To: Design team
Subject: Kick-off, six-axis collaborative arm

Small and mid-size factories want an arm that loads machines and packs parts beside people, without a fence. They run it themselves and pay for its repairs. A fitter with hand tools must be able to change a failed drive on site and keep the structure around it. We plan 2,000 arms a year, as a middle-priced product.

**Work**
- Payload 5 kg at the tool flange, reach 922 mm, 180 deg/s at every axis.
- Travel at least 160 degrees each way, and 145 at the elbow.
- Repeatability 0.03 mm.
- Arm no heavier than 25 kg, as it is moved between machines.

**Fits to**
- Stand, arm upright: four M8 on a 132 mm circle, with two 8 mm pins midway between bolts. Foot and fixed connector stay within a 190 mm circle.
- Tools: ISO 9409-1-50-4-M6, and an M12 A-coded 8-pin socket giving 24 V, 1.5 A.
- Our control box, by one cable: 48 V for motors (20 A peak), 48 V logic (2 A), a separately switched 48 V safety rail (2 A), earth and CAN FD. Average draw 270 W.

**People and surroundings**
- ISO 10218-1 and ISO/TS 15066. No outside cables, and no gap at a turning joint that admits a fingertip.
- The arm holds its pose when power fails. A trapped person can be freed with the motors' supply off.
- Two buttons at the tool, for hand guiding and teaching, and a status light seen from all round.
- IP54, rooms of 0 to 45 °C.

**Making**
We have turning, milling, grinding, sheet metal, welding, painting and assembly in house. Regular suppliers cover castings, forgings, extrusions, composites, plastics, rubber, gears, motors and circuit boards.

**Design reasoning**

**What 5 kg at full stretch does to the joints**

1. **Link lengths.** I split the reach into 425 mm upper arm, 395 mm forearm and 102 mm wrist, which gives 922 mm. The last two wrist offsets are 102 and 100 mm at right angles, so the flange can stand √(102² + 100²) = 143 mm from the fourth axis.

2. **Holding torques.** The worst payload lever at the shoulder is 425 + 395 + 143 = 963 mm, so the payload needs 5 × 9.81 × 0.963 = 47 Nm. With the arm's own weight I estimate 116 Nm. The elbow holds about 50 Nm. At the fourth axis the payload needs 5 × 9.81 × 0.143 = 7.0 Nm, about 8.8 Nm with the wrist. The base axis is vertical and carries no weight in torque.

**Six joints from two modules**

3. **Axis layout.** A vertical base axis, three parallel axes and an offset wrist let every joint be a self-contained unit. A wrist with three meeting axes is more compact, but usually drives its last axes through nested shafts or belts, which a fitter can't change as one unit.

4. **Two sizes, three of each.** One size throughout would halve the spares. But a large joint weighs about 3 kg more than a small one, and three of those at about 0.86 m add some 75 Nm at the shoulder. With the 116 Nm already there, that passes the large joint's 150 Nm peak. Large joints are 116 mm across, small ones 78 mm.

5. **Elbow side-step.** The upper arm stands 138 mm beside the base axis, and the elbow brings the forearm back into its plane. Between the tubes this leaves 138 − 45 − 39 = 54 mm. The wrist lies on the upper arm's side, so the elbow can't fold flat. At 162 degrees the fourth axis would be 395 × sin 18° = 122 mm from the upper arm's axis, which would leave only 122 − 58 − 39 = 25 mm to the shoulder housing when the wrist lies parallel to the upper arm. The controller therefore stops the elbow at 145 degrees.

**Torque without lost motion**

6. **Gear.** At 922 mm, 0.03 mm is 0.033 mrad. A planetary gear with 3 arcminutes of play would let the tool move 0.8 mm. I choose strain-wave gears, 100:1, with crossed-roller output bearings: size 25 and size 14. The motor then has to be placed within 0.19 degrees.

7. **Motor and brake.** 180 deg/s is 30 rpm, so the motor runs at 3,000 rpm.

| | Large | Small |
|---|---|---|
| Frameless motor | 85 × 25 mm, 1.8 Nm | 50 × 15 mm, 0.3 Nm |
| Through the gear at 70 % | 126 Nm | 21 Nm |
| Rated / peak | 125 / 150 Nm | 14 / 28 Nm |
| Worst hold, load at the flange | 116 Nm | 8.8 Nm |
| Brake × 100 | 180 Nm | 30 Nm |

The small rating is its gear's average limit. The large gear's nominal torque is 87 Nm and its average limit 140 Nm, so moving at full stretch costs gear life. A bigger gear would widen the housing and add weight at the elbow.

8. **Output joint.** Twelve M4 screws on a 102 mm circle clamp the large gear to the next link. At 180 Nm, where the brake slips, each must hold 180 / 0.051 / 12 = 294 N by friction. Small joints use eight M3 on 64 mm.

**Power and data through every axis**

9. **Drives in the joints.** With drives in the control box, 18 phase leads plus brake and encoder wires would have to pass the base axis. With a drive board in each joint, seven wires go from one drive board to the next, and five on to the tool board.

10. **Twist instead of slip rings.** Travel is at most 179 degrees each way, under one turn in all, so loose wires can wind round each other in a tube on the axis. Over about 110 mm, half a turn takes (π × 2.4)² / (2 × 110) = 0.3 mm of length. Slip rings would add wear at six places. The wires' life under twist is to be tested. The tube bore is 17 mm in large joints and 7.5 mm in small ones. It turns with the output and carries the second encoder ring.

**Stiff links, joints that come apart**

11. **Housings.** The T shape has a cable way behind the motor wall, which steel cores can't leave. High-pressure die casting therefore loses, and milling 6,000 of each size from solid wastes most of the metal. I choose A356 gravity die castings on sand cores, milled at the fits.

12. **Arm tubes.** These are 6061-T6: 90 × 3.5 mm, 275 mm long, and 78 × 3 mm, 266.6 mm long. The larger section is 1.8 times as stiff for 35 % more metal. At 180 Nm the upper tube's bored seat (90 / 84 mm) sees about 10 MPa, or 31 MPa if the keyway triples it, against a fatigue strength near 95 MPa, so stiffness decides. Carbon tubes would save mass that we don't need to buy. The ends are bonded, and a pin at each end, in one common keyway, sets the axes parallel.

13. **Repair access.** The output screws are captive, and key holes through the housing reach them with the cap off and the joint turned half a pitch at most, by its motor hub under the boards if it is dead. With the joint off its link and the wave generator unscrewed from the seam, shaft, bearings, rotor and brake leave by the cap end, and the stator follows. The gear can then be changed without breaking a bond.

14. **Stand and tool.** The foot is 149 mm across. The connector reaches 84 mm from the axis. The tool head has the ISO face, socket, two buttons and a light ring round its whole girth.

**How it is made**

- Base, six housings, elbow: A356, gravity die cast, milled, painted.
- Arm tubes: 6061-T6, turned, broached, painted.
- Their end pieces, output flanges, carriers, encoder hubs, both halves of the tool head: 6061-T6, turned, then milled or drilled. Output flanges are hard anodised where the seam seal runs.
- Motor shafts: 42CrMo4, turned and ground. Wire tubes: stainless 304, turned and ground.
- Cap rings and discs: PC-ABS, moulded. Light ring: PC. Collars over the tube screws: TPU.
- Seam rings and grommets: NBR, moulded. Wire bushes: PA6, moulded. Cap seals and base gasket: foam, laser cut.
- Base cover: 5052 sheet, laser cut.
- Boards: FR4. Those in the joints lead earth and heat down brass posts into the carrier.
- Bought: gears, motors, brakes, bearings, seals, encoder rings, connectors, buttons, fasteners.

**How it goes together**

1. Fit dowel, shaft seal, gear and stator in each housing.
2. Build the shaft aside with bearings, rotor, carrier and brake, and lower it in from the cap end.
3. Fit output flange and wire tube, then encoder board, drive board and harness. Run the joint in on the bench.
4. Set the first two joints on the base. Here and in the later steps, each bolted face between links first gets a thin film of non-setting sealant.
5. Bond the upper tube on its flanges, collars already on it, and bolt it to the second joint.
6. Build the outer arm from the head base inward, and close the tool head last. The forearm tube is bonded in a jig and cured first.
7. Bolt the outer arm to the upper tube, snap the collars home, lay gasket and sleeves on the base cover and close the base, set zeros by the index marks and calibrate.

**Check against the brief**

- Reach: met, 922 mm.
- Payload: not shown. With the load's centre 50 mm past the flange I estimate 118 of 125 Nm at the shoulder, too close until the links are weighed, and 10.7 of 14 Nm at the fourth axis. To be tested, as is the tilting load on the output bearings. Gear life falls to (87 / 118)³ = 40 % of nominal while a stretched arm moves, and has to be worked out for the buyer's duty cycle, not yet known.
- Speed: 180 deg/s is the motors' rated 3,000 rpm, with no reserve. To be tested under load. Only 150 − 118 = 32 Nm of peak torque is left to speed up a stretched, loaded arm; how long that takes has to be worked out.
- Travel: met at the joints, 179 degrees and 162 at the elbow, of which the controller allows 145. In some poses the links meet each other, or the stand when the upper arm points down, so not all of it can be used everywhere. Only software stops it; there are no hard stops to protect the harness, so a released joint can overwind it until stops are added. Links that meet can crush a hand, so safety-rated limits in the controller stop the elbow at 145 degrees, which leaves 395 × sin 35° − 58 − 39 = 130 mm to the shoulder housing while the wrist lies parallel to the upper arm, and the other axes at 179. A turned wrist still closes that gap, and with the fourth axis at 160 degrees it passes 102 − 39 − 39 = 24 mm beside the forearm, so a safety-rated force limit also makes the arm yield to a caught hand; to be tested.
- Repeatability: to be tested, and missed as drawn when a brake takes over a hold.
- Mass: met, 22 kg.
- Stand: met, foot and connector lie within a 168 mm circle.
- Tool face and socket: met. The 24 V supply is to be tested.
- Control-box supply: three rails, earth and bus are provided for; 270 W is to be tested.
- Holding on power loss: met by calculation for an arm at rest, with brakes worth 180 and 30 Nm at the joints against 118 and 10.7 Nm. How far a moving arm runs on is still to be calculated.
- Freeing a person: with the motors' rail off, the safety rail lifts the brakes, joint by joint, as long as the logic rail is on to switch them. To be tested. With its brake lifted, a loaded shoulder or elbow would drop on that person, so the drive board shorts the motor's phases meanwhile and lets the arm sink slowly. How slowly has to be worked out from the winding's resistance, which the model doesn't have; until then safe freeing counts as missed and holds up the arm's release.
- Outside cables and finger gaps: met; joint seams are 0.4 mm.
- Buttons: met. Status light: the ring goes all round, but the LEDs to light it aren't in the model yet and need places on the tool board; its brightness is to be tested.
- IP54: to be tested. Splashed water would get in at a bare base cover and at bare bolted faces between links. The cover therefore has a foam gasket, squeezed from 1.5 to 1 mm, with brass sleeves to take its screws' load, and each bolted face a thin film of non-setting sealant, as the output flanges have under 1 mm outside their screw holes, too little for a bead. The screws' friction grip has to be tested with it. At the seam groove the large housing wall is only 1.5 mm, so the castings need a leak test there.
- 0 to 45 °C: to be tested. I expect the shoulder to derate above about 40 °C when it holds 5 kg at full stretch, so with the motor alone that case is likely missed. The brake therefore takes over long holds at that stretch, 180 against 118 Nm, at the price of a short delay before the next move and a sag as the brake disc takes up its 0.04 mm play on flats that reach 6.1 mm to each side: up to 0.04 / 6.1 / 100 × 963 = 0.06 mm at the tool. That misses the 0.03 mm, so the disc must sit on its flats without play. Slow moves there need the same 118 Nm from the motor, and likely stay missed until the large joint gets a stronger motor or better cooling.
- Safety standards: to be assessed, including contact forces.
- Drive change on site: met by layout, though a changed joint needs its zero set again and fresh sealant on its bolted faces, and the fourth joint's housing comes off only after the elbow. A damaged arm tube is replaced with its bonded ends.
- Cost: not costed; suppliers' prices for 2,000 arms a year are needed before release.

design.py (build123d, millimetres) builds the pieces and their assembly, and ends with product, the parts list, where each made piece names the folder of its shop programs. Its other words: bodies: what moves as one, the first standing still; joins: how the copies of a body hold; joints: a tree, each at 0 in the pose drawn; couples: gears, screws, belts and cables; cables: drawn only; order: each copy with the way it comes from, and how far; show: about six seconds of the product at work; stands: false if it is held, hung or bolted down; mounted: what a wall, door or bench holds; yearly: how many are made in a year; spec: the ratings, loads, sizes and flows of such a product; drives: what moves each axis; tools: tool points with their payload. Part 1 of 3:

FILE: design.py
"""Six-axis collaborative arm: 5 kg payload, 922 mm reach, two sizes of joint."""

import math
from types import SimpleNamespace

from build123d import *


# ---------------------------------------------------------------- axes and pose
SHOULDER_HEIGHT, UPPER_ARM, FOREARM = 152, 425, 395
WRIST_1, WRIST_2, WRIST_3 = 102, 102, 100
UPPER_ARM_ANGLE, FOREARM_ANGLE, WRIST_ANGLE = 40, 150, 130  # from +x toward +z
TOOL_ANGLE = WRIST_ANGLE + 90
TRAVEL, ELBOW_TRAVEL = 179, 162  # to each side of the stretched, upright arm; the controller's safety-rated limits are 179, and 145 at the elbow
RATIO, SPEED = 100, 180  # gear ratio

# ---------------------------------------------------------------- fits and threads
PITCH = {2: 0.4, 2.5: 0.45, 3: 0.5, 4: 0.7, 5: 0.8, 6: 1, 12: 1, 14: 1, 20: 1.5}
CLEARANCE = {2: 2.4, 2.5: 2.9, 3: 3.4, 4: 4.5, 5: 5.5, 8: 9}
CAP_HEAD = {2: (3.8, 1.5), 2.5: (4.5, 2), 3: (5.5, 2.5), 4: (7, 3), 5: (8.5, 4)}  # ISO 4762: head, key
BUTTON_HEAD = {2.5: (4.7, 1.4, 1.5), 3: (5.7, 1.65, 2)}  # ISO 7380: head, height, key
SLIP, PUSH, BOND, TUBE_BOND = 0.04, 0.01, 0.06, 0.2  # play on the diameter, all taken on the shaft
LEAD, EDGE = 0.5, 0.3  # lead-in chamfer, broken edge
SEAM_GAP, STOCK, BRANCH_TAPER = 0.4, 1.5, 0.6
MARK_D, MARK_DEPTH, MARK_LENGTH = 1.5, 0.6, 3  # index marks at the seams, in line at the middle of each travel
SEAM_ROOM, SEAM_GROOVE = 1.25, (1, 2.5)  # between skirt and flange; depth and width
SEAM_HEEL, SEAM_SQUEEZE, SEAM_LIP = 0.4, 0.3, 0.4  # the free seam ring: heel over its groove's radius and width, lip under the flange's radius
KEY_PIN, KEY_HEIGHT, KEY_DEPTH, KEY_PLAY = (3, 6), 1, 1.2, 0.02  # radial pins in the keyways of the arm tubes
KEY_SCREW, KEY_DOG, KEY_HEAD, KEY_SPOT_D, KEY_GAP = (4, 4), (2.8, 2), (5.5, 2.4), 6, 0.2  # DIN 922, in the stator's keyway
NOSE_DEPTH, DISC_FLOAT, STATOR_CORD, STATOR_GLAND = 2, 0.5, 1.8, 1.5
BOARD_T, RING_T, HUB_FLANGE, SPACER = 1.6, 1.5, 1.2, 7
READ_HEAD_H, AIR_GAP = 0.9, 0.4  # the iC-MU's height, and its distance from the ring
HUB_PITCH, HUB_PILOT, HUB_RELIEF, HUB_RIM, SPANNER_HOLE = 0.5, 1, 1, 4, 2  # the motor hub on the shaft's end
BUSH_SEAT, BUSH_PRESS, BUSH_WALL, BUSH_LENGTH, BUSH_FLANGE = 0.2, 0.1, 0.7, 4, 1  # in the cap end of the wire tube
GLANDS = {0.8: (1, 0.6), 1: (1.5, 0.75), 1.5: (2, 1.15)}  # width and depth of an O-ring's face groove, by its cord
POLE_PAIR, TRACK_PITCH = 2.56, 3.6  # the iC-MU's magnetic period, and the distance of its two tracks
CAP_SPIGOT, GASKET_T, GASKET_RECESS, RIM_LIP, DISC_T, DISC_LEDGE, SLEEVE_PRESS = 2.5, 1.5, 1, 1, 3, 2.5, 0.03
GROMMET_FLANGE, GROMMET_LENGTH, GROMMET_SLIT, TIE_W, TIE_T, TIE_HOLE = 1.5, 6, 0.8, 2.5, 1, 3
CARRIER_SCREW_ANGLE, BRAKE_SCREW_ANGLE, POST_ANGLE, FLANGE_SCREW_ANGLE = 15, 0, 45, 90
MOTOR_LEAD_ANGLE, TUBE_LEAD_ANGLE, BRAKE_LEAD_ANGLE = 90, 180, 270

# ---------------------------------------------------------------- the two joints
# z runs from the turning seam to the cap, x along the branch.
LARGE = SimpleNamespace(
    name="Large", d=116, branch_z=74, branch_x=64, rim_z=133, blend=5,
    cap_h=5, cap_edge=2, disc_d=95, cap_pcd=105, cap_screw=(3, 8), cap_sleeve=(3.2, 4.5, 3),
    # link face and output flange
    boss_d=110, boss_h=3, pilot_d=88, spigot_h=3, bolt_pcd=102, bolts=12, bolt=(4, 35), grip=8, dowel=(4, 16), dowel_in=5,
    gear_z=9, gear_pilot_d=86, skirt_d=111, skirt_top=38, flange_pcd=98, flange_screw=(3, 10), key_hole=5, head_pocket=8, key_angle=0,
    key_way=6.5, key_step=56,
    # strain-wave gear, size 25
    gear=25, ring_top=30, spline_d=85, spline_top=42, spline_pcd=77, spline_screws=16, spline_screw=(4, 12), spot_d=7.5, spot_z=49,
    flex_d=61.2, cam_d=45.2, wave_z=(28, 36), wave_pcd=28.5, wave_screw=(3, 12), gear_grams=(610, 540, 160), torque=(125, 150),
    spline_ring=(65, 1.5), flange_ring=(87, 1.5),
    # shaft, bearings and seal
    tube_bore=17, tube_collar=24, tube_pitch=1, shaft_bore=22, shoulder_d=38.5, press=0.04, bearing_press=0.018,
    shaft_seal=(35, 42, 4), front=("6807-ZZ", 35, 47, 7), rear=("6806-ZZ", 30, 42, 7), rear_z=86, tube_bearing=("6704-2RS", 20, 27, 4),
    spring_h=1, lip_d=39, lip_t=1.5, hub_d=53, clip=(28.6, 36.4, 1.5),
    # frameless motor
    stator_d=85, stator_z=58, stack=25, winding=(54, 80, 4), stator_bore=52, rotor_seat=32, poles=20, slots=18,
    motor_grams=(500, 170), motor="1.8 Nm 13 A", amps=(16, 20),  # peak of its own motor, and of all that hangs behind it
    # cored rooms of the housing
    floor_z=50, bay_d=109, bay_z=(92, 119), rim_bore=99, wall=4, chuck_way=15,
    # rear carrier and brake
    carrier_d=97, carrier_z=88, carrier_top=94.5, carrier_pcd=91, carrier_screw=(3, 12), slot=(36, 14),
    brake_d=74, brake_top=107, brake_bore=44, brake_pcd=64, brake_screw=(3, 16), disc_z=(97, 99), brake_hub=(27.4, 36, 100),
    brake_grams=(330, 40), brake="1.8 Nm 12 W",
    # encoders and boards
    pole_pairs=64, ring=(41, 56), hub_boss=24, nut=(23, 2.5),
    post_pcd=89, post=(3, 18, 6, 5), board_screw=(3, 16), board_d=97, board_hole=24, link_at=(14, -31),
    motor_plug=(22, 12, 5.5), tube_mouth=19, tie_r=15.5, tube_bend=13, window_mouth=39, window_angle=15, motor_mouth=36, brake_mouth=38,
    way_x=55, core_d=2.6, earth_d=2, phase_d=2, phase_pitch=3.5, lead_r=44, sensor_mouth=(10, 41),
    motor_pins=[(0, y, 1.8) for y in (-3.5, 0, 3.5)], motor_plug_name="MR30 socket with its keyed plug, 30 A",
)
SMALL = SimpleNamespace(
    name="Small", d=78, branch_z=53, branch_x=49, rim_z=99, blend=6,
    cap_h=4, cap_edge=1.8, disc_d=61, cap_pcd=70, cap_screw=(2.5, 8), cap_sleeve=(2.7, 3.8, 2.5),
    # link face and output flange
    boss_d=70, boss_h=2, pilot_d=54, spigot_h=2.5, bolt_pcd=64, bolts=8, bolt=(3, 25), grip=6, dowel=(3, 12), dowel_in=4,
    gear_z=7, gear_pilot_d=52, skirt_d=72, skirt_top=27, flange_pcd=61, flange_screw=(2.5, 8), key_hole=4, head_pocket=6.2, key_angle=22.5,
    key_way=5, key_step=42,
    # strain-wave gear, size 14
    gear=14, ring_top=21, spline_d=50, spline_top=31, spline_pcd=44, spline_screws=8, spline_screw=(3, 8), spot_d=5.9, spot_z=35.5,
    flex_d=35, cam_d=25.1, wave_z=(19, 26), wave_pcd=15.5, wave_screw=(2, 8), gear_grams=(200, 170, 40), torque=(14, 28),
    spline_ring=(37, 0.8), flange_ring=(53, 1),
    # shaft, bearings and seal
    tube_bore=7.5, tube_collar=14, tube_pitch=0.5, shaft_bore=11, shoulder_d=21.6, press=0.03, bearing_press=0.012,
    shaft_seal=(20, 26, 4), front=("6704-ZZ", 20, 27, 4), rear=("6803", 17, 26, 5), rear_z=61, tube_bearing=("6700-2RS", 10, 15, 4),
    spring_h=0.8, lip_d=23.5, lip_t=1.2, hub_d=32, clip=(16.2, 22, 1),
    # frameless motor
    stator_d=50, stator_z=43, stack=15, winding=(33, 46, 3), stator_bore=31, rotor_seat=19, poles=14, slots=12,
    motor_grams=(110, 35), motor="0.3 Nm 3.5 A", amps=(5, 10),
    # cored rooms of the housing
    floor_z=37, bay_d=70, bay_z=(65, 86), rim_bore=64, wall=4, chuck_way=14,
    # rear carrier and brake
    carrier_d=60, carrier_z=62, carrier_top=67, carrier_pcd=55, carrier_screw=(2.5, 10), slot=(20.5, 8),
    brake_d=45, brake_top=77, brake_bore=27, brake_pcd=38, brake_screw=(2.5, 12), disc_z=(68.5, 70), brake_hub=(15.2, 21, 70.5),
    brake_grams=(95, 10), brake="0.3 Nm 6 W",
    # encoders and boards
    pole_pairs=32, ring=(16, 30), hub_boss=12.4, nut=(12, 2),
    post_pcd=55, post=(2.5, 15, 4, 4), board_screw=(2.5, 16), board_d=62, board_hole=13, link_at=(12, -19),
    motor_plug=(10, 11, 2.4), tube_mouth=13, tie_r=10.5, tube_bend=8, window_mouth=22.5, window_angle=0, motor_mouth=23, brake_mouth=23.5,
    way_x=35, core_d=2, earth_d=1.6, phase_d=1.2, phase_pitch=2, lead_r=27.5, sensor_mouth=(8, 24),
    motor_pins=[], motor_plug_name="Pico-Lock 2.0 socket with its keyed plug, 3 ways, 6.5 A",
)
SIGNAL_D, WIRE_GAP = 1, 0.1  # the harness is a row of three cores and a row of four thin wires
BUSH_SHIFT = 0.3  # in the wire bush it lies off the axis, toward its thin wires
for s in (LARGE, SMALL):
    s.bolt_angle = 180 / s.bolts
    s.short_dowel = (s.dowel[0], 2 * s.dowel_in)
    s.tube_d = s.tube_bearing[1]
    s.tube_z = s.boss_h - 1.5
    s.pilot_depth = s.spigot_h + 1.5
    s.flange_z = s.boss_h - s.spigot_h
    s.flange_top = s.gear_z + 1.5
    s.flange_seat = s.boss_h + round(BUTTON_HEAD[s.flange_screw[0]][1] + 0.3, 1)
    s.groove_z = s.boss_h + 3
    s.pocket_top = s.ring_top + s.bolt[0] + s.grip + 0.5
    s.nose_z = s.wave_z[1] - NOSE_DEPTH
    s.lip_z = s.spline_top + s.shaft_seal[2]
    s.spring_z = s.lip_z + s.lip_t
    s.front_z = s.spring_z + s.spring_h
    s.hub_top = s.front_z + s.front[3]
    s.rotor_z = s.stator_z - 1
    s.stator_top = s.stator_z + s.stack
    s.brake_z = s.rear_z + s.rear[3]
    s.brake_seat = s.brake_top - s.brake_screw[0]
    s.flats_z = s.disc_z[0] - DISC_FLOAT
    s.motor_hub_z = s.brake_hub[2] + DISC_FLOAT
    s.encoder_z = s.carrier_top + s.post[1]
    s.encoder_top = s.encoder_z + BOARD_T
    s.head_r = (s.pole_pairs * POLE_PAIR / math.pi - TRACK_PITCH) / 2  # the master track is the outer one
    s.motor_ring_z = s.encoder_z - READ_HEAD_H - AIR_GAP - RING_T
    s.output_ring_z = s.encoder_top + READ_HEAD_H + AIR_GAP
    s.tube_bearing_z = s.motor_ring_z - s.tube_bearing[3]
    s.shaft_top = s.tube_bearing_z - 0.3
    s.shaft_thread = s.tube_bearing[2] - 1
    s.relief_z = s.motor_hub_z + HUB_PILOT
    s.tube_thread_z = s.encoder_z + 1
    s.hub_thread_z = s.tube_thread_z + 1  # the output hub can be set 1 mm lower or higher
    s.nut_z = s.output_ring_z + RING_T + HUB_FLANGE
    s.tube_top = s.nut_z + s.nut[1] + 0.6
    s.core_pitch = (s.core_d + s.earth_d) / 2 + WIRE_GAP
    s.bundle = (2 * s.core_pitch + s.core_d, s.core_d + WIRE_GAP + SIGNAL_D)
    s.drive_z = s.encoder_top + SPACER
    s.plug_z = s.drive_z + BOARD_T
    s.gasket_z = s.rim_z - GASKET_RECESS
    s.cap_seat = s.cap_sleeve[2] - GASKET_RECESS
HARNESS_PLUG, BRAKE_PLUG, SIGNAL_PLUG, BOARD_LINK = (14, 15, 5.5), (10, 9, 2.4), (5, 4, 3), (6.8, 3.6)
BEND, BRAKE_LEAD_D, BRAKE_LEAD_PITCH, SENSOR_LEAD_D = 8, 1, 2, 0.6
PIN_INSET, PIN_PLAY = 1.8, 0.2  # of a socket whose pins (row, place across, hole) pass through the board
# Pins 1 to 7 of every harness socket: net, colour of the wire, and the pin. No live pin lies next to the release rail
HARNESS = [("+48V", "red", (0.5, -5.2, 2.2)), ("GND", "black", (0.5, 5.2, 2.2)), ("EARTH", "green", (0.5, 0, 2.2)),
           ("+48V_LOGIC", "orange", (4.2, -3, 0.9)), ("CANH", "yellow", (4.2, -1, 0.9)), ("CANL", "blue", (4.2, 1, 0.9)),
           ("+48V_RELEASE", "grey", (4.2, 3, 0.9))]
HARNESS_PINS = [pin for *_, pin in HARNESS]

# ---------------------------------------------------------------- base
FOOT_D, FOOT_H, CONE_TOP = 149, 13, 65
BASE_H = SHOULDER_HEIGHT - LARGE.branch_z
FOOT_PCD, FOOT_BOLT, POCKET_Z, POCKET_R, POCKET_DRAFT = 132, 8, 18, 7.5, 1  # M8 on ISO 7092 washers
FOOT_PIN_D, FOOT_PIN_DEPTH, FOOT_PIN_ANGLE = 8, 8, 135
BASE_ROOM_D, BASE_ROOM_TOP, BASE_DRAFT = 104, 60, 2
COVER_D, COVER_T, COVER_Z, COVER_PCD, COVER_SCREW = 119, 1.5, 4, 112, (3, 8)
COVER_SLEEVE, GASKET_SEAT = (3.2, 4.5, GASKET_RECESS), COVER_Z + GASKET_RECESS  # the cover's foam gasket is squeezed as in the caps
INLET_ANGLE, INLET_Z, INLET_SEAT, INLET_SPOT_D, INLET_THREAD, INLET_LENGTH = 45, 28, 64, 26, 20, 12

# ---------------------------------------------------------------- arm tubes and elbow
UPPER_D = 90
UPPER_WALL, UPPER_SEAT_D, FORE_WALL, FORE_SEAT_D = 3.5, 84, 3, 73  # the seats are bored for bonding
TUBE_FLANGE_D, TUBE_FLANGE_TOP, SLEEVE_LENGTH, SLEEVE_BORE, TUBE_SCREW = 111, 11, 25, 76, (4, 16)
UPPER_LENGTH = UPPER_ARM - 2 * (LARGE.branch_x + TUBE_FLANGE_TOP)
COLLAR_H, COLLAR_KNEE, COLLAR_TOP_D, COLLAR_BARB, COLLAR_LIP_D = 27, 15.5, 94, 0.45, 88
FORE_D, ELBOW_REACH = 78, 79
FORE_SEAM = 0.2  # the spigots seat, and the tube's ends stay free
FORE_LENGTH = FOREARM - ELBOW_REACH - SMALL.branch_x - 2 * FORE_SEAM
FORE_SPIGOT_D, FORE_SPIGOT_BORE, FORE_SPIGOT_LENGTH = FORE_SEAT_D - TUBE_BOND, 56, 19
ELBOW_FULLNESS, ELBOW_SEAM = 2.4, 150  # of the outer curve, where 2 is an ellipse; where each section starts
ELBOW_WALLS = [(16.5, 15.5), (6, 15), (4.5, 10), (4.5, 7), (4.5, 6), (5, 6), (8, 8)]  # outer, inner side
ELBOW_PILOT, ELBOW_WALL_Z, ELBOW_NECK_D, ELBOW_SPIGOT_FLOOR = 5, -15.3, 20, 11  # z runs from the elbow's end face into the tube
ELBOW_SCREW, ELBOW_SCREW_LEAN, ELBOW_SCREW_ROWS, ELBOW_SCREW_Y = (5, 25), 45, (8, -12), 17
ELBOW_SCREW_SEAT, ELBOW_SPOT_D, ELBOW_THREAD_SPOT = 10, 10, (6, 2.5)  # along the screw, from the pilot's end

# ---------------------------------------------------------------- tool head: z runs from the seam to the flange
HEAD_LENGTH = WRIST_3 - SMALL.branch_z
LIGHT_Z, LIGHT_T, HEAD_FACE = 15, 4, 41
LIGHT_PLAY, LIGHT_CORD, LIGHT_GLAND, HEAD_DOWEL_ANGLE = 0.1, 1, (1.3, 0.75), 180
HEAD_PCD, HEAD_SCREW, HEAD_SCREW_SEAT, HEAD_SPOT_D = 69, (2.5, 30), 38, 5
# ISO 9409-1-50-4-M6
ISO_BOSS_D, ISO_RECESS_D, ISO_RECESS_DEPTH, ISO_PCD, ISO_THREAD, ISO_THREAD_DEPTH, ISO_PIN_D, ISO_PIN_DEPTH = 63, 31.5, 6, 50, 6, 8, 6, 6
PORT_Z, PORT_SEAT, PORT_SPOT_D, BUTTON_ANGLE = 28, 36, 16, 90
SOCKET_THREAD, BUTTON_THREAD = 14, 12
HEAD_ROOM_D, HEAD_ROOM_TOP, HEAD_PILOT_D, HEAD_PILOT_Z, WINDOW_W = 56, 35.5, 62, 13.5, 10
WEB_Z, WEB_HOLE, TOOL_BOARD_D, TOOL_BOARD_PCD, TOOL_BOARD_SCREW = (6, 10.5), 20, 54, 46, (2.5, 10)
TOOL_BOARD_ANGLE, TOOL_SPACER = 30, 4
TOOL_PLUG, TOOL_MOUTH, PORT_BACK, TOOL_LEAD_D = (8, 11, 4.5), 11, 23, 3
BUTTON_PLUG_R = 18
TOOL_BOARD_Z = WEB_Z[1] + TOOL_SPACER

# How the housing of J1, J3 and J6 stands on its link at the middle of the travel
BASE_ZERO = Pos(0, 0, BASE_H) * Rot(0, 0, -90)
ELBOW_ZERO = Rot(0, 0, 180) * Rot(180, 0, 0)
HEAD_ZERO = Rot(0, 0, -90) * Rot(180, 0, 0)
HEAD_LINK = HEAD_ZERO * Rot(0, 0, SMALL.bolt_angle)  # the output screws of J6 lie between the head's own

UP = (Align.CENTER, Align.CENTER, Align.MIN)
DOWN = (Align.CENTER, Align.CENTER, Align.MAX)


# ================================================================ sketch and hole helpers
class Round(float):
    """The radius of a profile's corner; a plain number in its place is a chamfer."""


def chamfered(profile):
    """The (r, z) corners of a closed profile, with its chamfers worked in."""
    points = []
    for before, (r, z, *size), after in zip(profile[-1:] + profile[:-1], profile, profile[1:] + profile[:1]):
        if size and not isinstance(size[0], Round):
            for other in (before, after):
                share = size[0] / math.dist(other[:2], (r, z))
                points.append((r + (other[0] - r) * share, z + (other[1] - z) * share))
        else:
            points.append((r, z))
    return points


def half_section(profile):
    """A sketch in the XZ plane, to be revolved about Z."""
    with BuildSketch(Plane.XZ) as sketch:
        Polygon(*chamfered(profile), align=None)
        for r, z, *size in profile:
            if size and isinstance(size[0], Round):
                fillet(sketch.vertices().sort_by_distance((r, z, 0))[0], float(size[0]))
    return sketch.sketch


def band(inner_d, outer_d, low, high):
    """The profile of a plain ring."""
    return [(inner_d / 2, low), (outer_d / 2, low), (outer_d / 2, high), (inner_d / 2, high)]


def circle_of(pcd, count, start=0, z=0):
    """Places on a bolt circle."""
    return [Rot(0, 0, start + 360 * k / count) * Pos(pcd / 2, 0, z) for k in range(count)]


def radial(angle, radius, z):
    """A place on a round wall, with its z pointing outward."""
    return Rot(0, 0, angle) * Plane((radius, 0, z), x_dir=(0, 0, 1), z_dir=(1, 0, 0)).location


def underside(places):
    """The same places, with their z pointing down."""
    return [place * Rot(180, 0, 0) for place in places]


def thread_depths(d, grip):
    """How deep a blind hole is tapped and drilled for a screw that goes in by grip."""
    tapped = round(grip + 1.5 * PITCH[d] + 0.1, 1)
    return tapped, round(tapped + 1.5 * PITCH[d] + 0.1, 1)


def bore(places, d, depth, mode=Mode.SUBTRACT):
    with Locations(*places):
        Cylinder(d / 2, depth, align=DOWN, mode=mode)


def tap(places, d, grip, mode=Mode.SUBTRACT):
    tapped, drilled = thread_depths(d, grip)
    bore(places, d, tapped, mode)
    bore(places, d - PITCH[d], drilled, mode)


def mark_place(s, z=0):
    """On the side away from the branch."""
    return Pos(MARK_DEPTH - MARK_D / 2 - s.d / 2, 0, z)


def link_mark(s, zero):
    bore([zero * mark_place(s, 1)], MARK_D, MARK_LENGTH + 1)


def branch_sides(s):
    """For two more marks on a branch, a quarter turn to each side of the middle of the travel."""
    return [branch_face(s) * Rot(0, 0, angle) for angle in (90, -90)]


def keyway(inner, outer, low, high, key=KEY_PIN):
    """On the side of +x."""
    with Locations(Pos(inner, 0, low)):
        Box(outer - inner, key[0] + KEY_PLAY, high - low, align=(Align.MIN, Align.CENTER, Align.MIN), mode=Mode.SUBTRACT)


def gland(ring, face_z, way):
    """The groove of an O-ring in a flat face; way: 1 if it goes up from that face, -1 if down."""
    width, depth = GLANDS[ring[1]]
    revolve(half_section(band(ring[0], ring[0] + 2 * width, *sorted((face_z, face_z + way * depth)))), Axis.Z, mode=Mode.SUBTRACT)


# ================================================================ hole patterns, shared by the pieces that meet
def bolt_places(s, z):
    return circle_of(s.bolt_pcd, s.bolts, s.bolt_angle, z)


def dowel_place(s, z):
    return circle_of(s.bolt_pcd, 1, 0, z)


def spline_places(s, z):
    return circle_of(s.spline_pcd, s.spline_screws, 180 / s.spline_screws, z)


def spline_dowel_place(s, z):
    return circle_of(s.spline_pcd, 1, 0, z)


def key_hole_places(s, z):
    """One for each output screw, clear of the cap's screws."""
    return circle_of(s.bolt_pcd, s.bolts, s.key_angle, z)


def key_way_places(s, z):
    """The key holes that run through the wall beside the stator: they are opened out from the cap, so that neither drill is over 12 diameters long."""
    return [place for place in key_hole_places(s, z) if place.position.X < s.bolt_pcd / 3]


def flange_screw_places(s, z):
    return circle_of(s.flange_pcd, 2, FLANGE_SCREW_ANGLE, z)


def wave_places(s, z):
    return circle_of(s.wave_pcd, 4, POST_ANGLE, z)


def carrier_places(s, z):
    return circle_of(s.carrier_pcd, 4, CARRIER_SCREW_ANGLE, z)


def brake_places(s, z):
    return circle_of(s.brake_pcd, 3, BRAKE_SCREW_ANGLE, z)


def post_places(s, z):
    return circle_of(s.post_pcd, 4, POST_ANGLE, z)


def cap_places(s, z):
    return circle_of(s.cap_pcd, 4, POST_ANGLE, z)


def spanner_places(pcd, z):
    return circle_of(pcd, 2, 0, z)


def cover_places(z):
    return circle_of(COVER_PCD, 4, POST_ANGLE, z)


def head_places(z):
    return circle_of(HEAD_PCD, SMALL.bolts, SMALL.bolt_angle, z)


def head_dowel_place(z):
    return circle_of(HEAD_PCD, 1, HEAD_DOWEL_ANGLE, z)


def tool_board_places(z):
    return circle_of(TOOL_BOARD_PCD, 4, TOOL_BOARD_ANGLE, z)


def branch_face(s):
    """Where the next piece meets a housing's branch."""
    return radial(0, s.branch_x, s.branch_z)


def link_cuts(s):
    """What is cut from a link where a joint's output is bolted on: z = 0 at the seam, +z toward that joint."""
    outside = s.boss_h + 4 * STOCK
    with BuildPart() as cuts:
        revolve(half_section([
            (0, s.boss_h - s.pilot_depth), (s.pilot_d / 2, s.boss_h - s.pilot_depth), (s.pilot_d / 2, s.boss_h, LEAD),
            (s.boss_d / 2, s.boss_h, LEAD), (s.boss_d / 2, 0), (s.d / 2 + 3, 0), (s.d / 2 + 3, outside), (0, outside)]), Axis.Z)
        tap(bolt_places(s, s.boss_h), s.bolt[0], s.grip, Mode.ADD)
        bore(dowel_place(s, s.boss_h), s.dowel[0], s.dowel_in + 1, Mode.ADD)
    return cuts.part


# ================================================================ housings
def housing_blank(s, stock=0):
    """The outside of a T housing, with stock on its three faces."""
    reach = s.branch_x + s.boss_h + stock
    with BuildPart() as blank:
        with Locations(Pos(0, 0, s.rim_z / 2)):
            Cylinder(s.d / 2, s.rim_z + s.d, rotation=(0, 0, 180))
        with Locations(Plane((0, 0, s.branch_z), x_dir=(0, 0, -1), z_dir=(1, 0, 0))):
            Cone(s.d / 2 - BRANCH_TAPER, s.d / 2 + BRANCH_TAPER * (reach / s.branch_x - 1), reach, align=UP)
        fillet(blank.edges().filter_by(GeomType.BSPLINE), s.blend)
        split(bisect_by=Plane.XY.offset(SEAM_GAP - stock), keep=Keep.TOP)
        split(bisect_by=Plane.XY.offset(s.rim_z + stock), keep=Keep.BOTTOM)
    return blank.part


def sleeve_radius(s):
    """Of the wall between the stator and the cable way."""
    return s.carrier_d / 2 - 0.2


def housing_core(s):
    """The cored rooms: gear room, motor room and board bay, and the cable way into the branch.
    Four flutes in the rim let a slim chuck down to the carrier's threads"""
    skirt, recess, lip, seat = (d / 2 - STOCK for d in (s.skirt_d, s.spline_d, s.lip_d, s.stator_d + 1))
    rim, bay, hub, end = s.rim_bore / 2 - STOCK, s.bay_d / 2, s.hub_d / 2, 2 * STOCK
    sleeve, shell = sleeve_radius(s), s.skirt_d / 2 + s.wall
    with BuildPart() as cable_way:
        with Locations(radial(0, 0, s.branch_z)):
            Cylinder(s.pilot_d / 2 - 1, s.branch_x + s.boss_h + end, align=UP)
        revolve(half_section([
            (0, 0), (shell, 0), (shell, s.spline_top, Round(3)), (sleeve, s.floor_z, Round(3)), (sleeve, s.bay_z[0] + 1), (0, s.bay_z[0] + 1)]),
            Axis.Z, mode=Mode.SUBTRACT)
    with BuildPart() as core:
        revolve(half_section([
            (0, -end), (skirt, -end), (skirt, s.skirt_top - STOCK, Round(2)), (recess, s.skirt_top - STOCK),
            (recess, s.spline_top - STOCK, Round(2)), (lip, s.spline_top - STOCK), (lip, s.hub_top + 1), (hub - 0.5, s.hub_top + 1),
            (hub, s.floor_z, Round(2)), (seat, s.floor_z, Round(2)), (seat, s.bay_z[0]), (bay, s.bay_z[0], Round(2)),
            (bay, s.bay_z[1], Round(3)), (rim, s.bay_z[1] + 4), (rim, s.rim_z + end), (0, s.rim_z + end)]), Axis.Z)
        add(cable_way.part)
        bore(carrier_places(s, s.rim_z + end), s.chuck_way, s.rim_z + end - s.bay_z[1] + 3, Mode.ADD)
    return core.part


def make_housing(s):
    """Frame of motor and gear. The gear and the shaft seal enter at the seam; all else enters at the cap."""
    front, seal, carrier, gasket = s.front[2] / 2, s.shaft_seal[1] / 2, s.carrier_d / 2 + 0.5, s.d / 2 - RIM_LIP
    with BuildPart() as housing:
        add(housing_blank(s))
        add(housing_core(s), mode=Mode.SUBTRACT)
        # bores and the groove of the seam ring
        revolve(half_section([
            (0, -1), (s.d / 2 - 1, -1), (s.d / 2 - 1, SEAM_GAP), (s.skirt_d / 2, SEAM_GAP, LEAD), (s.skirt_d / 2, s.skirt_top),
            (s.spline_d / 2, s.skirt_top, LEAD), (s.spline_d / 2, s.spline_top), (seal, s.spline_top, LEAD), (seal, s.lip_z),
            (s.lip_d / 2, s.lip_z), (s.lip_d / 2, s.spring_z), (front, s.spring_z), (front, s.hub_top, LEAD), (s.hub_d / 2 + 1, s.hub_top),
            (s.hub_d / 2 + 1, s.stator_z), (s.stator_d / 2, s.stator_z), (s.stator_d / 2, s.carrier_z, LEAD), (carrier, s.carrier_z),
            (carrier, s.bay_z[0] + 2), (s.rim_bore / 2, s.bay_z[0] + 2), (s.rim_bore / 2, s.gasket_z),
            (gasket, s.gasket_z), (gasket, s.rim_z + 1), (0, s.rim_z + 1)]), Axis.Z, mode=Mode.SUBTRACT)
        bore([Pos(0, 0, s.groove_z + SEAM_GROOVE[1])], s.skirt_d + 2 * SEAM_GROOVE[0], SEAM_GROOVE[1])
        # O-ring, screws and dowel of the circular spline (pressed in here, before the gear comes), key screw of the stator
        gland(s.spline_ring, s.spline_top, 1)
        bore(spline_places(s, s.floor_z), CLEARANCE[s.spline_screw[0]], s.floor_z - s.spline_top + 1)
        bore(spline_places(s, s.carrier_z), s.spot_d, s.carrier_z - s.spot_z)
        bore(underside(spline_dowel_place(s, s.spline_top)), s.dowel[0], s.dowel_in + LEAD)
        bore([key_screw_place(s) * Pos(0, 0, KEY_HEAD[1])], KEY_SPOT_D, KEY_HEAD[1])
        bore([key_screw_place(s)], KEY_SCREW[0], KEY_SCREW[1] + 1)
        # The output screws are captive: undone, their heads rise into these pockets. With the cap off and the joint turned
        # half a pitch at most, a straight key reaches all of them at once. A dead joint is wound there by its motor hub.
        # A seized one is stripped from the cap down to the spline screws; the housing then lifts off the gear with shaft
        # and wave generator, at any angle, and leaves the output screws in the open
        bore(key_hole_places(s, s.pocket_top), s.head_pocket, s.pocket_top - s.ring_top)
        bore(key_hole_places(s, s.rim_z), s.key_hole, s.rim_z - s.skirt_top)
        bore(key_way_places(s, s.rim_z), s.key_way, s.rim_z - s.key_step)
        tap(carrier_places(s, s.carrier_z), s.carrier_screw[0], carrier_grip(s))
        tap(cap_places(s, s.gasket_z), s.cap_screw[0], cap_grip(s))
        bore([mark_place(s, SEAM_GAP + MARK_LENGTH)], MARK_D, MARK_LENGTH + 1)
        with Locations(branch_face(s)):
            add(LINK_CUTS[s.name], mode=Mode.SUBTRACT)
        for zero in (branch_face(s), *branch_sides(s)):
            link_mark(s, zero)
    return housing.part


def key_screw_place(s):
    """The seat of its head, on the branch's axis: the thread ends short of the stator, and only the dog enters the keyway."""
    return radial(0, s.stator_d / 2 + KEY_GAP + KEY_SCREW[1], s.branch_z)


def carrier_grip(s):
    return s.carrier_screw[1] - (s.carrier_top - s.carrier_z)


def cap_grip(s):
    return s.cap_screw[1] - s.cap_sleeve[2]


LINK_CUTS = {s.name: link_cuts(s) for s in (LARGE, SMALL)}


# ================================================================ base
def base_blank(stock=0):
    """The base as cast: a flared bell with four bolt pockets."""
    s, slope = LARGE, math.tan(math.radians(BASE_DRAFT))
    top, room, neck = BASE_H + s.boss_h + stock, BASE_ROOM_D / 2, s.pilot_d / 2 - 1
    lean = math.tan(math.radians(POCKET_DRAFT))
    with BuildPart() as blank:
        revolve(half_section([
            (room + stock * slope, -stock), (FOOT_D / 2 + stock * lean, -stock), (FOOT_D / 2 - FOOT_H * lean, FOOT_H, Round(8)),
            (s.d / 2 + (BASE_H - CONE_TOP) * lean, CONE_TOP, Round(20)), (s.d / 2 - (top - BASE_H) * lean, top), (neck, top),
            (neck + 0.5, BASE_ROOM_TOP + 8, Round(3)), (room - BASE_ROOM_TOP * slope, BASE_ROOM_TOP, Round(6))]), Axis.Z)
        with BuildSketch(Plane.XY.offset(POCKET_Z)) as pockets:
            with PolarLocations(FOOT_PCD / 2 - POCKET_R * math.sqrt(2), 4):
                Rectangle(4 * POCKET_R, 4 * POCKET_R, rotation=-45, align=(Align.MIN, Align.MIN))
            fillet(pockets.vertices().sort_by_distance((0, 0, 0))[:4], POCKET_R)
        extrude(amount=top - POCKET_Z, taper=-POCKET_DRAFT / 2, mode=Mode.SUBTRACT)
    return blank.part


def foot_places(z):
    return circle_of(FOOT_PCD, 4, 0, z)


def foot_pin_places():
    return circle_of(FOOT_PCD, 2, FOOT_PIN_ANGLE, 0)


def make_base():
    with BuildPart() as base:
        add(base_blank())
        with Locations(BASE_ZERO):
            add(LINK_CUTS["Large"], mode=Mode.SUBTRACT)
        link_mark(LARGE, BASE_ZERO)
        bore(foot_places(POCKET_Z), CLEARANCE[FOOT_BOLT], POCKET_Z)
        bore(underside(foot_pin_places()), FOOT_PIN_D, FOOT_PIN_DEPTH + 1)
        bore([Pos(0, 0, GASKET_SEAT)], COVER_D + 1, GASKET_SEAT)
        tap(underside(cover_places(GASKET_SEAT)), COVER_SCREW[0], COVER_SCREW[1] - COVER_T - GASKET_RECESS)
        bore([radial(INLET_ANGLE, FOOT_D / 2 + 1, INLET_Z)], INLET_SPOT_D, FOOT_D / 2 + 1 - INLET_SEAT)
        bore([radial(INLET_ANGLE, INLET_SEAT, INLET_Z)], INLET_THREAD, INLET_SEAT - BASE_ROOM_D / 2 + 5)
    return base.part


def make_base_cover():
    with BuildPart() as cover:
        Cylinder(COVER_D / 2, COVER_T, align=UP)
        bore(cover_places(COVER_T), CLEARANCE[COVER_SCREW[0]], COVER_T)
    return cover.part


def make_base_gasket():
    """Closed-cell foam between base and cover, at its free thickness; brass sleeves in its holes take the screws' load."""
    with BuildPart() as gasket:
        revolve(half_section(band(BASE_ROOM_D + 1, COVER_D, 0, GASKET_T)), Axis.Z)
        bore(cover_places(GASKET_T), COVER_SLEEVE[1], GASKET_T)
    return gasket.part


# ================================================================ arm tubes, collar and elbow
def tube_profile(d, wall, length, seat_d, spigot_length):
    seat, inside, depth = seat_d / 2, d / 2 - wall, spigot_length + 1
    return [(inside, depth + 1), (seat, depth), (seat, 0, LEAD), (d / 2, 0, EDGE),
            (d / 2, length, EDGE), (seat, length, LEAD), (seat, length - depth), (inside, length - depth - 1)]


UPPER_TUBE = (UPPER_D, UPPER_WALL, UPPER_LENGTH, UPPER_SEAT_D, SLEEVE_LENGTH)
FORE_TUBE = (FORE_D, FORE_WALL, FORE_LENGTH, FORE_SEAT_D, SMALL.boss_h + FORE_SPIGOT_LENGTH)


def arm_tube_blank(d, wall, length, seat_d, spigot_length):
    """One keyway runs through both seats and sets the axes at its ends parallel"""
    with BuildPart() as tube:
        revolve(half_section(tube_profile(d, wall, length, seat_d, spigot_length)), Axis.Z)
        keyway(0, seat_d / 2 + KEY_DEPTH, 0, length)
    return tube.part


def make_upper_tube():
    return arm_tube_blank(*UPPER_TUBE)


def make_forearm_tube():
    return arm_tube_blank(*FORE_TUBE)


def tube_pin_place(seat_d, z):
    """The outer end of the key pin in a piece that is bonded into a tube."""
    return radial(0, seat_d / 2 + KEY_HEIGHT, z)


FLANGE_PIN = tube_pin_place(UPPER_SEAT_D, TUBE_FLANGE_TOP + SLEEVE_LENGTH - 6)
SPIGOT_PIN = tube_pin_place(FORE_SEAT_D, SMALL.boss_h + FORE_SPIGOT_LENGTH - 6)
ELBOW_END = radial(0, ELBOW_REACH, LARGE.branch_x)
ELBOW_PIN = tube_pin_place(FORE_SEAT_D, FORE_SPIGOT_LENGTH - 4)
PIN_HOLE_DEPTH = 10.5  # through the wall


def tube_flange_profile():
    s, sleeve, top = LARGE, (UPPER_SEAT_D - TUBE_BOND) / 2, TUBE_FLANGE_TOP + SLEEVE_LENGTH
    pilot = (s.pilot_d - SLIP) / 2
    return [(SLEEVE_BORE / 2, s.flange_z, LEAD), (pilot, s.flange_z, LEAD), (pilot, s.boss_h), (TUBE_FLANGE_D / 2, s.boss_h),
            (TUBE_FLANGE_D / 2, TUBE_FLANGE_TOP, 1), (sleeve, TUBE_FLANGE_TOP), (sleeve, top, 1), (SLEEVE_BORE / 2, top, LEAD)]


def make_tube_flange():
    """Bonded into the upper tube and bolted to a branch."""
    with BuildPart() as flange:
        revolve(half_section(tube_flange_profile()), Axis.Z)
        bore(bolt_places(LARGE, TUBE_FLANGE_TOP), CLEARANCE[TUBE_SCREW[0]], TUBE_FLANGE_TOP)
        bore(underside(dowel_place(LARGE, LARGE.boss_h)), LARGE.dowel[0] + 0.1, LARGE.dowel_in + 1)
        bore([FLANGE_PIN], KEY_PIN[0], PIN_HOLE_DEPTH)
    return flange.part


def collar_profile():
    s, inside, heads = LARGE, TUBE_FLANGE_D / 2 + 0.05, TUBE_FLANGE_TOP + TUBE_SCREW[0] + 0.4
    barb = TUBE_FLANGE_D / 2 - COLLAR_BARB
    return [(inside, 0), (s.d / 2 + 0.1, 0), (s.d / 2 - 0.2, COLLAR_KNEE, Round(5)), (COLLAR_TOP_D / 2, COLLAR_H), (COLLAR_LIP_D / 2, COLLAR_H),
            (COLLAR_LIP_D / 2 + 0.05, COLLAR_H - 0.8), (UPPER_D / 2 + 0.05, COLLAR_H - 2), (inside - 0.7, heads), (inside, heads - 1),
            (inside, s.boss_h), (barb, s.boss_h - 0.1), (barb, s.boss_h - 1)]


def make_collar():
    """Hides the flange's screws; its barb snaps behind the flange, and its lip is stretched over the tube."""
    with BuildPart() as collar:
        revolve(half_section(collar_profile()), Axis.Z)
    return collar.part


def forearm_spigot_profile():
    s, top, pilot = SMALL, SMALL.boss_h + FORE_SPIGOT_LENGTH, (SMALL.pilot_d - SLIP) / 2
    inside = s.pilot_d / 2 - 3
    return [(inside, s.flange_z, EDGE), (pilot, s.flange_z, LEAD), (pilot, s.boss_h), (FORE_SPIGOT_D / 2, s.boss_h, EDGE),
            (FORE_SPIGOT_D / 2, top, LEAD), (FORE_SPIGOT_BORE / 2, top, EDGE), (FORE_SPIGOT_BORE / 2, s.boss_h + 3), (inside, s.boss_h + 3)]


def make_forearm_spigot():
    """Bonded into the forearm tube, and bolted to the branch of J4 by a long key from the tube's other end."""
    top = SMALL.boss_h + FORE_SPIGOT_LENGTH
    with BuildPart() as spigot:
        revolve(half_section(forearm_spigot_profile()), Axis.Z)
        bore(bolt_places(SMALL, top), CLEARANCE[SMALL.bolt[0]], top)
        bore(underside(dowel_place(SMALL, SMALL.boss_h)), SMALL.dowel[0] + 0.1, SMALL.dowel_in + 1)
        bore([SPIGOT_PIN], KEY_PIN[0], PIN_HOLE_DEPTH)
    return spigot.part


def elbow_screw_places(along=0, rows=ELBOW_SCREW_ROWS):
    """From where the screws cross the end of the pilot; their heads lean toward the elbow's mouth at J3."""
    return [Pos(x, side * ELBOW_SCREW_Y, -ELBOW_PILOT) * Rot(0, 180 + ELBOW_SCREW_LEAN, 0) * Pos(0, 0, along) for x in rows for side in (1, -1)]


def elbow_grip():
    return ELBOW_SCREW[1] - ELBOW_SCREW_SEAT - ELBOW_THREAD_SPOT[1]


def elbow_spigot_profile():
    neck, pilot, rim, inside = ELBOW_NECK_D / 2, (SMALL.pilot_d - SLIP) / 2, FORE_SPIGOT_D / 2, FORE_SPIGOT_BORE / 2
    return [(neck, -ELBOW_PILOT, LEAD), (pilot, -ELBOW_PILOT, LEAD), (pilot, 0), (rim, 0, EDGE), (rim, FORE_SPIGOT_LENGTH, LEAD),
            (inside, FORE_SPIGOT_LENGTH, EDGE), (inside, ELBOW_SPIGOT_FLOOR), (neck, ELBOW_SPIGOT_FLOOR, LEAD)]


def make_elbow_spigot():
    """Bonded into the forearm tube and drawn against the elbow by four leaning screws, whose side thrust its pilot takes.
    The screws of J4 and their key pass through its ring of holes."""
    spot_d, spot = ELBOW_THREAD_SPOT
    with BuildPart() as spigot:
        revolve(half_section(elbow_spigot_profile()), Axis.Z)
        bore(bolt_places(SMALL, FORE_SPIGOT_LENGTH), SMALL.head_pocket, FORE_SPIGOT_LENGTH)
        bore(underside(dowel_place(SMALL, 0)), SMALL.dowel[0] + 0.1, SMALL.dowel_in + 1)
        bore(elbow_screw_places(spot_d), spot_d, spot_d + spot)
        tap(elbow_screw_places(-spot), ELBOW_SCREW[0], elbow_grip())
        bore([ELBOW_PIN], KEY_PIN[0], PIN_HOLE_DEPTH)
    return spigot.part

def elbow_stations(walls=None):
    """Plane and radius of each round section of the bend: z = 0 at the seam of J3, +x along the forearm."""
    radius, rise, stations = LARGE.d / 2, LARGE.branch_x, []
    for k in range(len(ELBOW_WALLS)):
        turn = math.radians(90 * k / (len(ELBOW_WALLS) - 1))
        cos, sin = round(math.cos(turn), 9), math.sin(turn)
        outer = Vector(ELBOW_REACH - (radius + ELBOW_REACH) * cos ** (2 / ELBOW_FULLNESS), 0, (rise + FORE_D / 2) * sin ** (2 / ELBOW_FULLNESS))
        inner = Vector(ELBOW_REACH - (ELBOW_REACH - radius) * cos, 0, (rise - FORE_D / 2) * sin)
        across = (inner - outer).normalized()
        if walls:
            outer, inner = outer + across * walls[k][0], inner - across * walls[k][1]
        stations.append((Plane((outer + inner) / 2, x_dir=across, z_dir=across.cross(Vector(0, 1, 0))), (inner - outer).length / 2))
    return stations


def elbow_bend(walls=None):
    with BuildPart() as bend:
        for plane, radius in elbow_stations(walls):
            with BuildSketch(plane), Locations(Rot(0, 0, ELBOW_SEAM)):
                Circle(radius)
        loft()
    return bend.part


def elbow_core():
    """The bend's room ends at a wall, through which the harness passes."""
    mouth, neck, recess, floor = elbow_stations(ELBOW_WALLS)[0][1], ELBOW_NECK_D / 2, SMALL.pilot_d / 2 - STOCK, STOCK - ELBOW_PILOT
    with BuildPart() as way:
        revolve(half_section([
            (0, ELBOW_WALL_Z - 1), (neck + 4, ELBOW_WALL_Z - 1), (neck + 4, ELBOW_WALL_Z), (neck, ELBOW_WALL_Z, Round(3)), (neck, floor),
            (recess, floor, Round(2)), (recess, 2 * STOCK), (0, 2 * STOCK)]), Axis.Z)
    with BuildPart() as core:
        add(elbow_bend(ELBOW_WALLS))
        split(bisect_by=Plane.YZ.offset(ELBOW_REACH + ELBOW_WALL_Z), keep=Keep.BOTTOM)
        fillet(core.faces().filter_by(Plane.YZ).edges(), 3)
        Cylinder(mouth, LARGE.boss_h + 2 * STOCK, align=DOWN, rotation=(0, 0, ELBOW_SEAM))
        with Locations(ELBOW_END):
            add(way.part)
    return core.part


def elbow_blank(stock=0):
    with BuildPart() as blank:
        add(elbow_bend())
        Cylinder(LARGE.d / 2, LARGE.boss_h + stock, align=DOWN, rotation=(0, 0, ELBOW_SEAM))
        if stock:
            with Locations(ELBOW_END):
                Cylinder(FORE_D / 2, stock, align=UP, rotation=(0, 0, ELBOW_SEAM + 180))
    return blank.part


def make_elbow():
    """A straight key reaches the forearm's four screws through the mouth, when J3 is off."""
    pilot, floor = SMALL.pilot_d / 2, -ELBOW_PILOT - EDGE
    with BuildPart() as forearm_cuts:
        revolve(half_section([(0, floor), (pilot, floor), (pilot, 0, LEAD), (pilot + 1, 0), (pilot + 1, 1), (0, 1)]), Axis.Z)
        bore(dowel_place(SMALL, 0), SMALL.dowel[0], SMALL.dowel_in + 1, Mode.ADD)
        bore(elbow_screw_places(ELBOW_SCREW_SEAT), CLEARANCE[ELBOW_SCREW[0]], ELBOW_SCREW_SEAT + 3, Mode.ADD)
        bore(elbow_screw_places(ELBOW_SCREW_SEAT + ELBOW_SPOT_D + 2), ELBOW_SPOT_D, ELBOW_SPOT_D + 2, Mode.ADD)
    with BuildPart() as elbow:
        add(elbow_blank())
        add(elbow_core(), mode=Mode.SUBTRACT)
        with Locations(ELBOW_ZERO):
            add(LINK_CUTS["Large"], mode=Mode.SUBTRACT)
        link_mark(LARGE, ELBOW_ZERO)
        with Locations(ELBOW_END):
            add(forearm_cuts.part, mode=Mode.SUBTRACT)
    return elbow.part


# ================================================================ turned pieces of a joint, all
def output_flange_profile(s):
    seat, pilot, rim, nose = s.tube_d / 2 + 0.25, (s.pilot_d - SLIP) / 2, s.skirt_d / 2 - SEAM_ROOM, (s.gear_pilot_d - SLIP) / 2
    return [(seat, s.boss_h, EDGE), (pilot - 3, s.boss_h), (pilot - 3, s.flange_z), (pilot, s.flange_z, LEAD), (pilot, s.boss_h),
            (rim, s.boss_h, EDGE), (rim, s.gear_z, LEAD), (nose, s.gear_z), (nose, s.flange_top, EDGE), (seat, s.flange_top)]


def counterbore_d(screw):
    return round(BUTTON_HEAD[screw[0]][0] + 0.5, 1)


def make_output_flange(s):
    """Centres the gear on the next link, closes the gear room with an O-ring and carries the wire tube; the seam ring's lip runs on its hard-anodised rim."""
    with BuildPart() as flange:
        revolve(half_section(output_flange_profile(s)), Axis.Z)
        gland(s.flange_ring, s.gear_z, -1)
        bore(bolt_places(s, s.gear_z), CLEARANCE[s.bolt[0]], s.gear_z)
        bore(dowel_place(s, s.gear_z), s.dowel[0] + 0.1, s.gear_z)
        bore(flange_screw_places(s, s.gear_z), CLEARANCE[s.flange_screw[0]], s.gear_z)
        bore(flange_screw_places(s, s.flange_seat), counterbore_d(s.flange_screw), s.flange_seat)
    return flange.part


def seam_ring_profile(s):
    skirt, tip, (depth, width) = s.skirt_d / 2, s.skirt_d / 2 - SEAM_ROOM - SEAM_LIP, SEAM_GROOVE
    heel, low, under, top = skirt + depth + SEAM_HEEL, s.boss_h + 0.9, s.groove_z - SEAM_SQUEEZE / 2, s.groove_z + width + SEAM_SQUEEZE / 2
    return [(tip, low), (tip + 0.8, low), (skirt, under), (heel, under), (heel, top, EDGE), (skirt - 0.1, top),
            (skirt - 0.6, s.groove_z + 0.3), (tip, low + 0.5)]


def make_seam_ring(s):
    """Drawn free. Its oversize heel is sprung into the skirt's groove, which then sets the lip's diameter: fitted, the lip is bent
    by SEAM_HEEL + SEAM_LIP. It points outward, is greased, and goes on to the output flange over a fitting sleeve."""
    with BuildPart() as ring:
        revolve(half_section(seam_ring_profile(s)), Axis.Z)
    return ring.part


def wire_tube_profile(s, stock=0):
    """stock: left on the flange's seat and the journal for grinding."""
    inside, collar, thread, mouth = s.tube_bore / 2, s.tube_collar / 2, (s.tube_d - PUSH) / 2, (s.tube_bore + BUSH_SEAT) / 2
    seat, journal, bush = (s.tube_d + 0.5 + s.press) / 2 + stock, thread + stock, s.tube_top - BUSH_LENGTH - 0.5
    return [(inside, s.tube_z, EDGE), (collar, s.tube_z), (collar, s.boss_h), (seat, s.boss_h), (seat, s.flange_top),
            (journal, s.flange_top + 1), (journal, s.encoder_z - 1), (thread, s.encoder_z - 0.5), (thread, s.tube_top, EDGE),
            (mouth, s.tube_top, 0.2), (mouth, bush), (inside, bush - 0.3)]


def make_wire_tube(s):
    """Pressed into the output flange and borne in the motor hub; keeps the harness off the motor shaft. Its threaded end takes the output hub."""
    with BuildPart() as tube:
        revolve(half_section(wire_tube_profile(s)), Axis.Z)
    return tube.part


def wire_bush_profile(s):
    seat, flange = (s.tube_bore + BUSH_SEAT + BUSH_PRESS) / 2, s.tube_d / 2 - 0.55 * s.tube_pitch - 0.1
    throat = seat - BUSH_WALL
    return [(throat, -BUSH_LENGTH, 0.2), (seat, -BUSH_LENGTH, 0.2), (seat, 0), (flange, 0), (flange, BUSH_FLANGE), (throat, BUSH_FLANGE, Round(0.9))]


def make_wire_bush(s):
    """Keeps the harness off the edge of the wire tube, where that turns against it; hub and nut pass over its flange. z = 0 on the tube's end."""
    with BuildPart() as bush:
        revolve(half_section(wire_bush_profile(s)), Axis.Z)
    return bush.part


def make_grommet(s):
    """Grips the harness in the mouth of the wire tube, so that it twists only inside the tube; it opens at its slit to go round it."""
    flange, plug, top = s.tube_collar / 2, 0.515 * s.tube_bore, GROMMET_FLANGE + GROMMET_LENGTH
    with BuildPart() as grommet:
        revolve(half_section([(0, 0), (flange, 0), (flange - 0.05, GROMMET_FLANGE), (plug, GROMMET_FLANGE), (plug - 0.06, top, LEAD), (0, top)]), Axis.Z)
        with BuildSketch():
            RectangleRounded(*s.bundle, 0.9, rotation=90)
            Rectangle(GROMMET_SLIT, s.tube_collar, align=(Align.CENTER, Align.MIN))
        extrude(amount=top, mode=Mode.SUBTRACT)
    return grommet.part


def motor_shaft_profile(s, stock=0):
    """stock: left for grinding on the nose, where the shaft seal runs, and on the two k5 bearing seats."""
    inside, shoulder, nose = s.shaft_bore / 2, s.shoulder_d / 2, (s.front[1] - SLIP / 2) / 2 + stock
    front, rear, rotor = (s.front[1] + 0.01) / 2 + stock, (s.rear[1] + 0.01) / 2 + stock, (s.rotor_seat - BOND) / 2
    brake, hub, groove = (s.rear[1] - SLIP) / 2, (s.tube_bearing[2] - PUSH) / 2, s.brake_z + s.clip[2] + 0.1
    thread, relief, thread_z = s.shaft_thread / 2, s.shaft_thread / 2 - 0.75 * HUB_PITCH, s.relief_z + HUB_RELIEF
    return [(inside, s.nose_z), (nose, s.nose_z, LEAD + stock), (nose, s.spring_z), (front, s.front_z), (front, s.hub_top), (shoulder, s.hub_top),
            (shoulder, s.rotor_z, 0.2), (rotor, s.rotor_z), (rotor, s.rear_z, 0.2), (rear, s.rear_z), (rear, s.brake_z), (s.clip[0] / 2, s.brake_z),
            (s.clip[0] / 2, groove), (rear, groove), (rear, s.flats_z - LEAD), (brake, s.flats_z), (brake, s.motor_hub_z, 0.1),
            (hub, s.motor_hub_z), (hub, s.relief_z, 0.1), (relief, s.relief_z), (relief, thread_z), (thread, thread_z),
            (thread, s.shaft_top, EDGE), (inside, s.shaft_top)]


def wave_grip(s):
    return s.wave_screw[1] - (s.nose_z - s.wave_z[0])


def make_motor_shaft(s):
    """Hollow; goes in from the cap with its bearings, rotor and brake. The brake disc floats on its two flats; its rear end has the motor hub's pilot and thread."""
    with BuildPart() as shaft:
        revolve(half_section(motor_shaft_profile(s)), Axis.Z)
        tap(underside(wave_places(s, s.nose_z)), s.wave_screw[0], wave_grip(s))
        with Locations(*circle_of(s.brake_hub[0] - SLIP, 2, 0, s.flats_z)):
            Box(s.rear[1], s.rear[1], s.motor_hub_z - s.flats_z, align=(Align.MIN, Align.CENTER, Align.MIN), mode=Mode.SUBTRACT)
    return shaft.part


def carrier_profile(s):
    seat, lip, rim, low = s.rear[2] / 2, s.rear[2] / 2 - 1.2, s.carrier_d / 2, s.stator_top + STATOR_GLAND
    recess, skirt, pilot = s.brake_d / 2 + 0.05, s.winding[1] / 2 + 0.3, (s.stator_d - SLIP) / 2
    return [(lip, low), (seat + 2.5, low), (seat + 2.5, s.carrier_z), (skirt, s.carrier_z), (skirt, low), (pilot, low, EDGE), (pilot, s.carrier_z),
            (rim, s.carrier_z, EDGE), (rim, s.carrier_top, EDGE), (recess, s.carrier_top, EDGE), (recess, s.brake_z), (seat, s.brake_z, EDGE),
            (seat, s.rear_z), (lip, s.rear_z)]


def make_carrier(s):
    """Holds the rear bearing, the brake and the boards. Its skirt centres it in the housing's bore and holds the stator down through an O-ring.
    The standoffs' threads go through over the housing's ledge: screws in them jack it out, and its lip draws the bearing off the shaft."""
    start, width = s.slot
    with BuildPart() as carrier:
        revolve(half_section(carrier_profile(s)), Axis.Z)
        bore(carrier_places(s, s.carrier_top), CLEARANCE[s.carrier_screw[0]], s.carrier_top - s.carrier_z)
        bore(post_places(s, s.carrier_top), s.post[0], s.carrier_top - s.carrier_z)
        bore(brake_places(s, s.brake_z), s.brake_screw[0], s.brake_z - s.carrier_z)
        with BuildSketch(Plane.XY.offset(s.stator_top)):  # slot for the motor's leads
            with Locations(*circle_of(2 * start + s.d / 2, 1, MOTOR_LEAD_ANGLE)):
                RectangleRounded(s.d / 2, width, 3)
        extrude(amount=s.carrier_top - s.stator_top, mode=Mode.SUBTRACT)
    return carrier.part


def motor_hub_profile(s):
    pilot, seat, thread = s.tube_bearing[2] / 2, (s.tube_bearing[2] - s.bearing_press) / 2, s.shaft_thread / 2
    barrel, recess, rim = s.brake_hub[1] / 2, (s.ring[1] + BOND) / 2, s.ring[1] / 2 + HUB_RIM
    under, top, thread_z = s.motor_ring_z - HUB_FLANGE, s.motor_ring_z + 1, s.relief_z + 0.2
    return [(pilot, s.motor_hub_z, 0.2), (barrel, s.motor_hub_z, EDGE), (barrel, under), (rim, under), (rim, top, EDGE), (recess, top, EDGE),
            (recess, s.motor_ring_z), (seat, s.motor_ring_z, EDGE), (seat, s.tube_bearing_z), (thread, s.tube_bearing_z), (thread, thread_z), (pilot, thread_z)]


def motor_spanner_places(s):
    return spanner_places(s.ring[1] + HUB_RIM, s.motor_ring_z + 1)


def make_motor_hub(s):
    """Screwed against the shaft's shoulder by a face spanner, to four times the brake's torque, so that the same spanner winds a dead joint;
    to undo it, the shaft is held by the wave generator's screws.
    The wire tube's bearing is pressed into an N7 seat of its own from above, and the motor's ring lies in the recess under the encoder board."""
    with BuildPart() as hub:
        revolve(half_section(motor_hub_profile(s)), Axis.Z)
        bore(motor_spanner_places(s), SPANNER_HOLE, HUB_FLANGE + 1)
    return hub.part


def output_hub_profile(s):
    seat, boss, pilot, rim = s.tube_d / 2, s.hub_boss / 2, (s.ring[0] - BOND) / 2, s.ring[1] / 2
    low, under = s.encoder_z - 1, s.output_ring_z + RING_T
    return [(seat, low, 0.2), (boss, low, EDGE), (boss, under - 1), (pilot, under - 1, EDGE), (pilot, under), (rim, under),
            (rim, s.nut_z), (seat, s.nut_z)]


def output_spanner_places(s):
    return spanner_places(sum(s.ring) / 2, s.nut_z)


def make_output_hub(s):
    """Holds the output's ring face down over the encoder board. Its plain bore centres it on the wire tube; it is screwed down
    on to a gauge strip as thick as the air gap, held by a face spanner, and locked by the nut."""
    with BuildPart() as hub:
        revolve(half_section(output_hub_profile(s)), Axis.Z)
        bore(output_spanner_places(s), SPANNER_HOLE, HUB_FLANGE)
    return hub.part


# ================================================================ boards, all
def board_notches(s):
    """Angle, radius where it starts and width of the notches for harness, motor leads and brake leads."""
    return [(s.window_angle, s.window_mouth + BEND - s.bundle[1] - 0.5, s.bundle[0] + 4),
            (MOTOR_LEAD_ANGLE, s.lead_r - s.phase_d - 1, 2 * s.phase_pitch + s.phase_d + 3),
            (BRAKE_LEAD_ANGLE, s.lead_r - 2, BRAKE_LEAD_PITCH + 4)]


def board_outline(s, hole):
    with BuildSketch() as outline:
        Circle(s.board_d / 2)
        for angle, start, width in board_notches(s):
            with Locations(*circle_of(2 * start + s.d / 2, 1, angle)):
                RectangleRounded(s.d / 2, width, 1, mode=Mode.SUBTRACT)
        with Locations(*key_hole_places(s, 0)):
            Circle(s.key_hole / 2 + 0.5, mode=Mode.SUBTRACT)
        Circle(hole / 2, mode=Mode.SUBTRACT)
        with Locations(*post_places(s, 0)):
            Circle(s.post[0] / 2 + 0.1, mode=Mode.SUBTRACT)
    return outline.sketch


def tie_half_width(s):
    return s.bundle[0] / 2
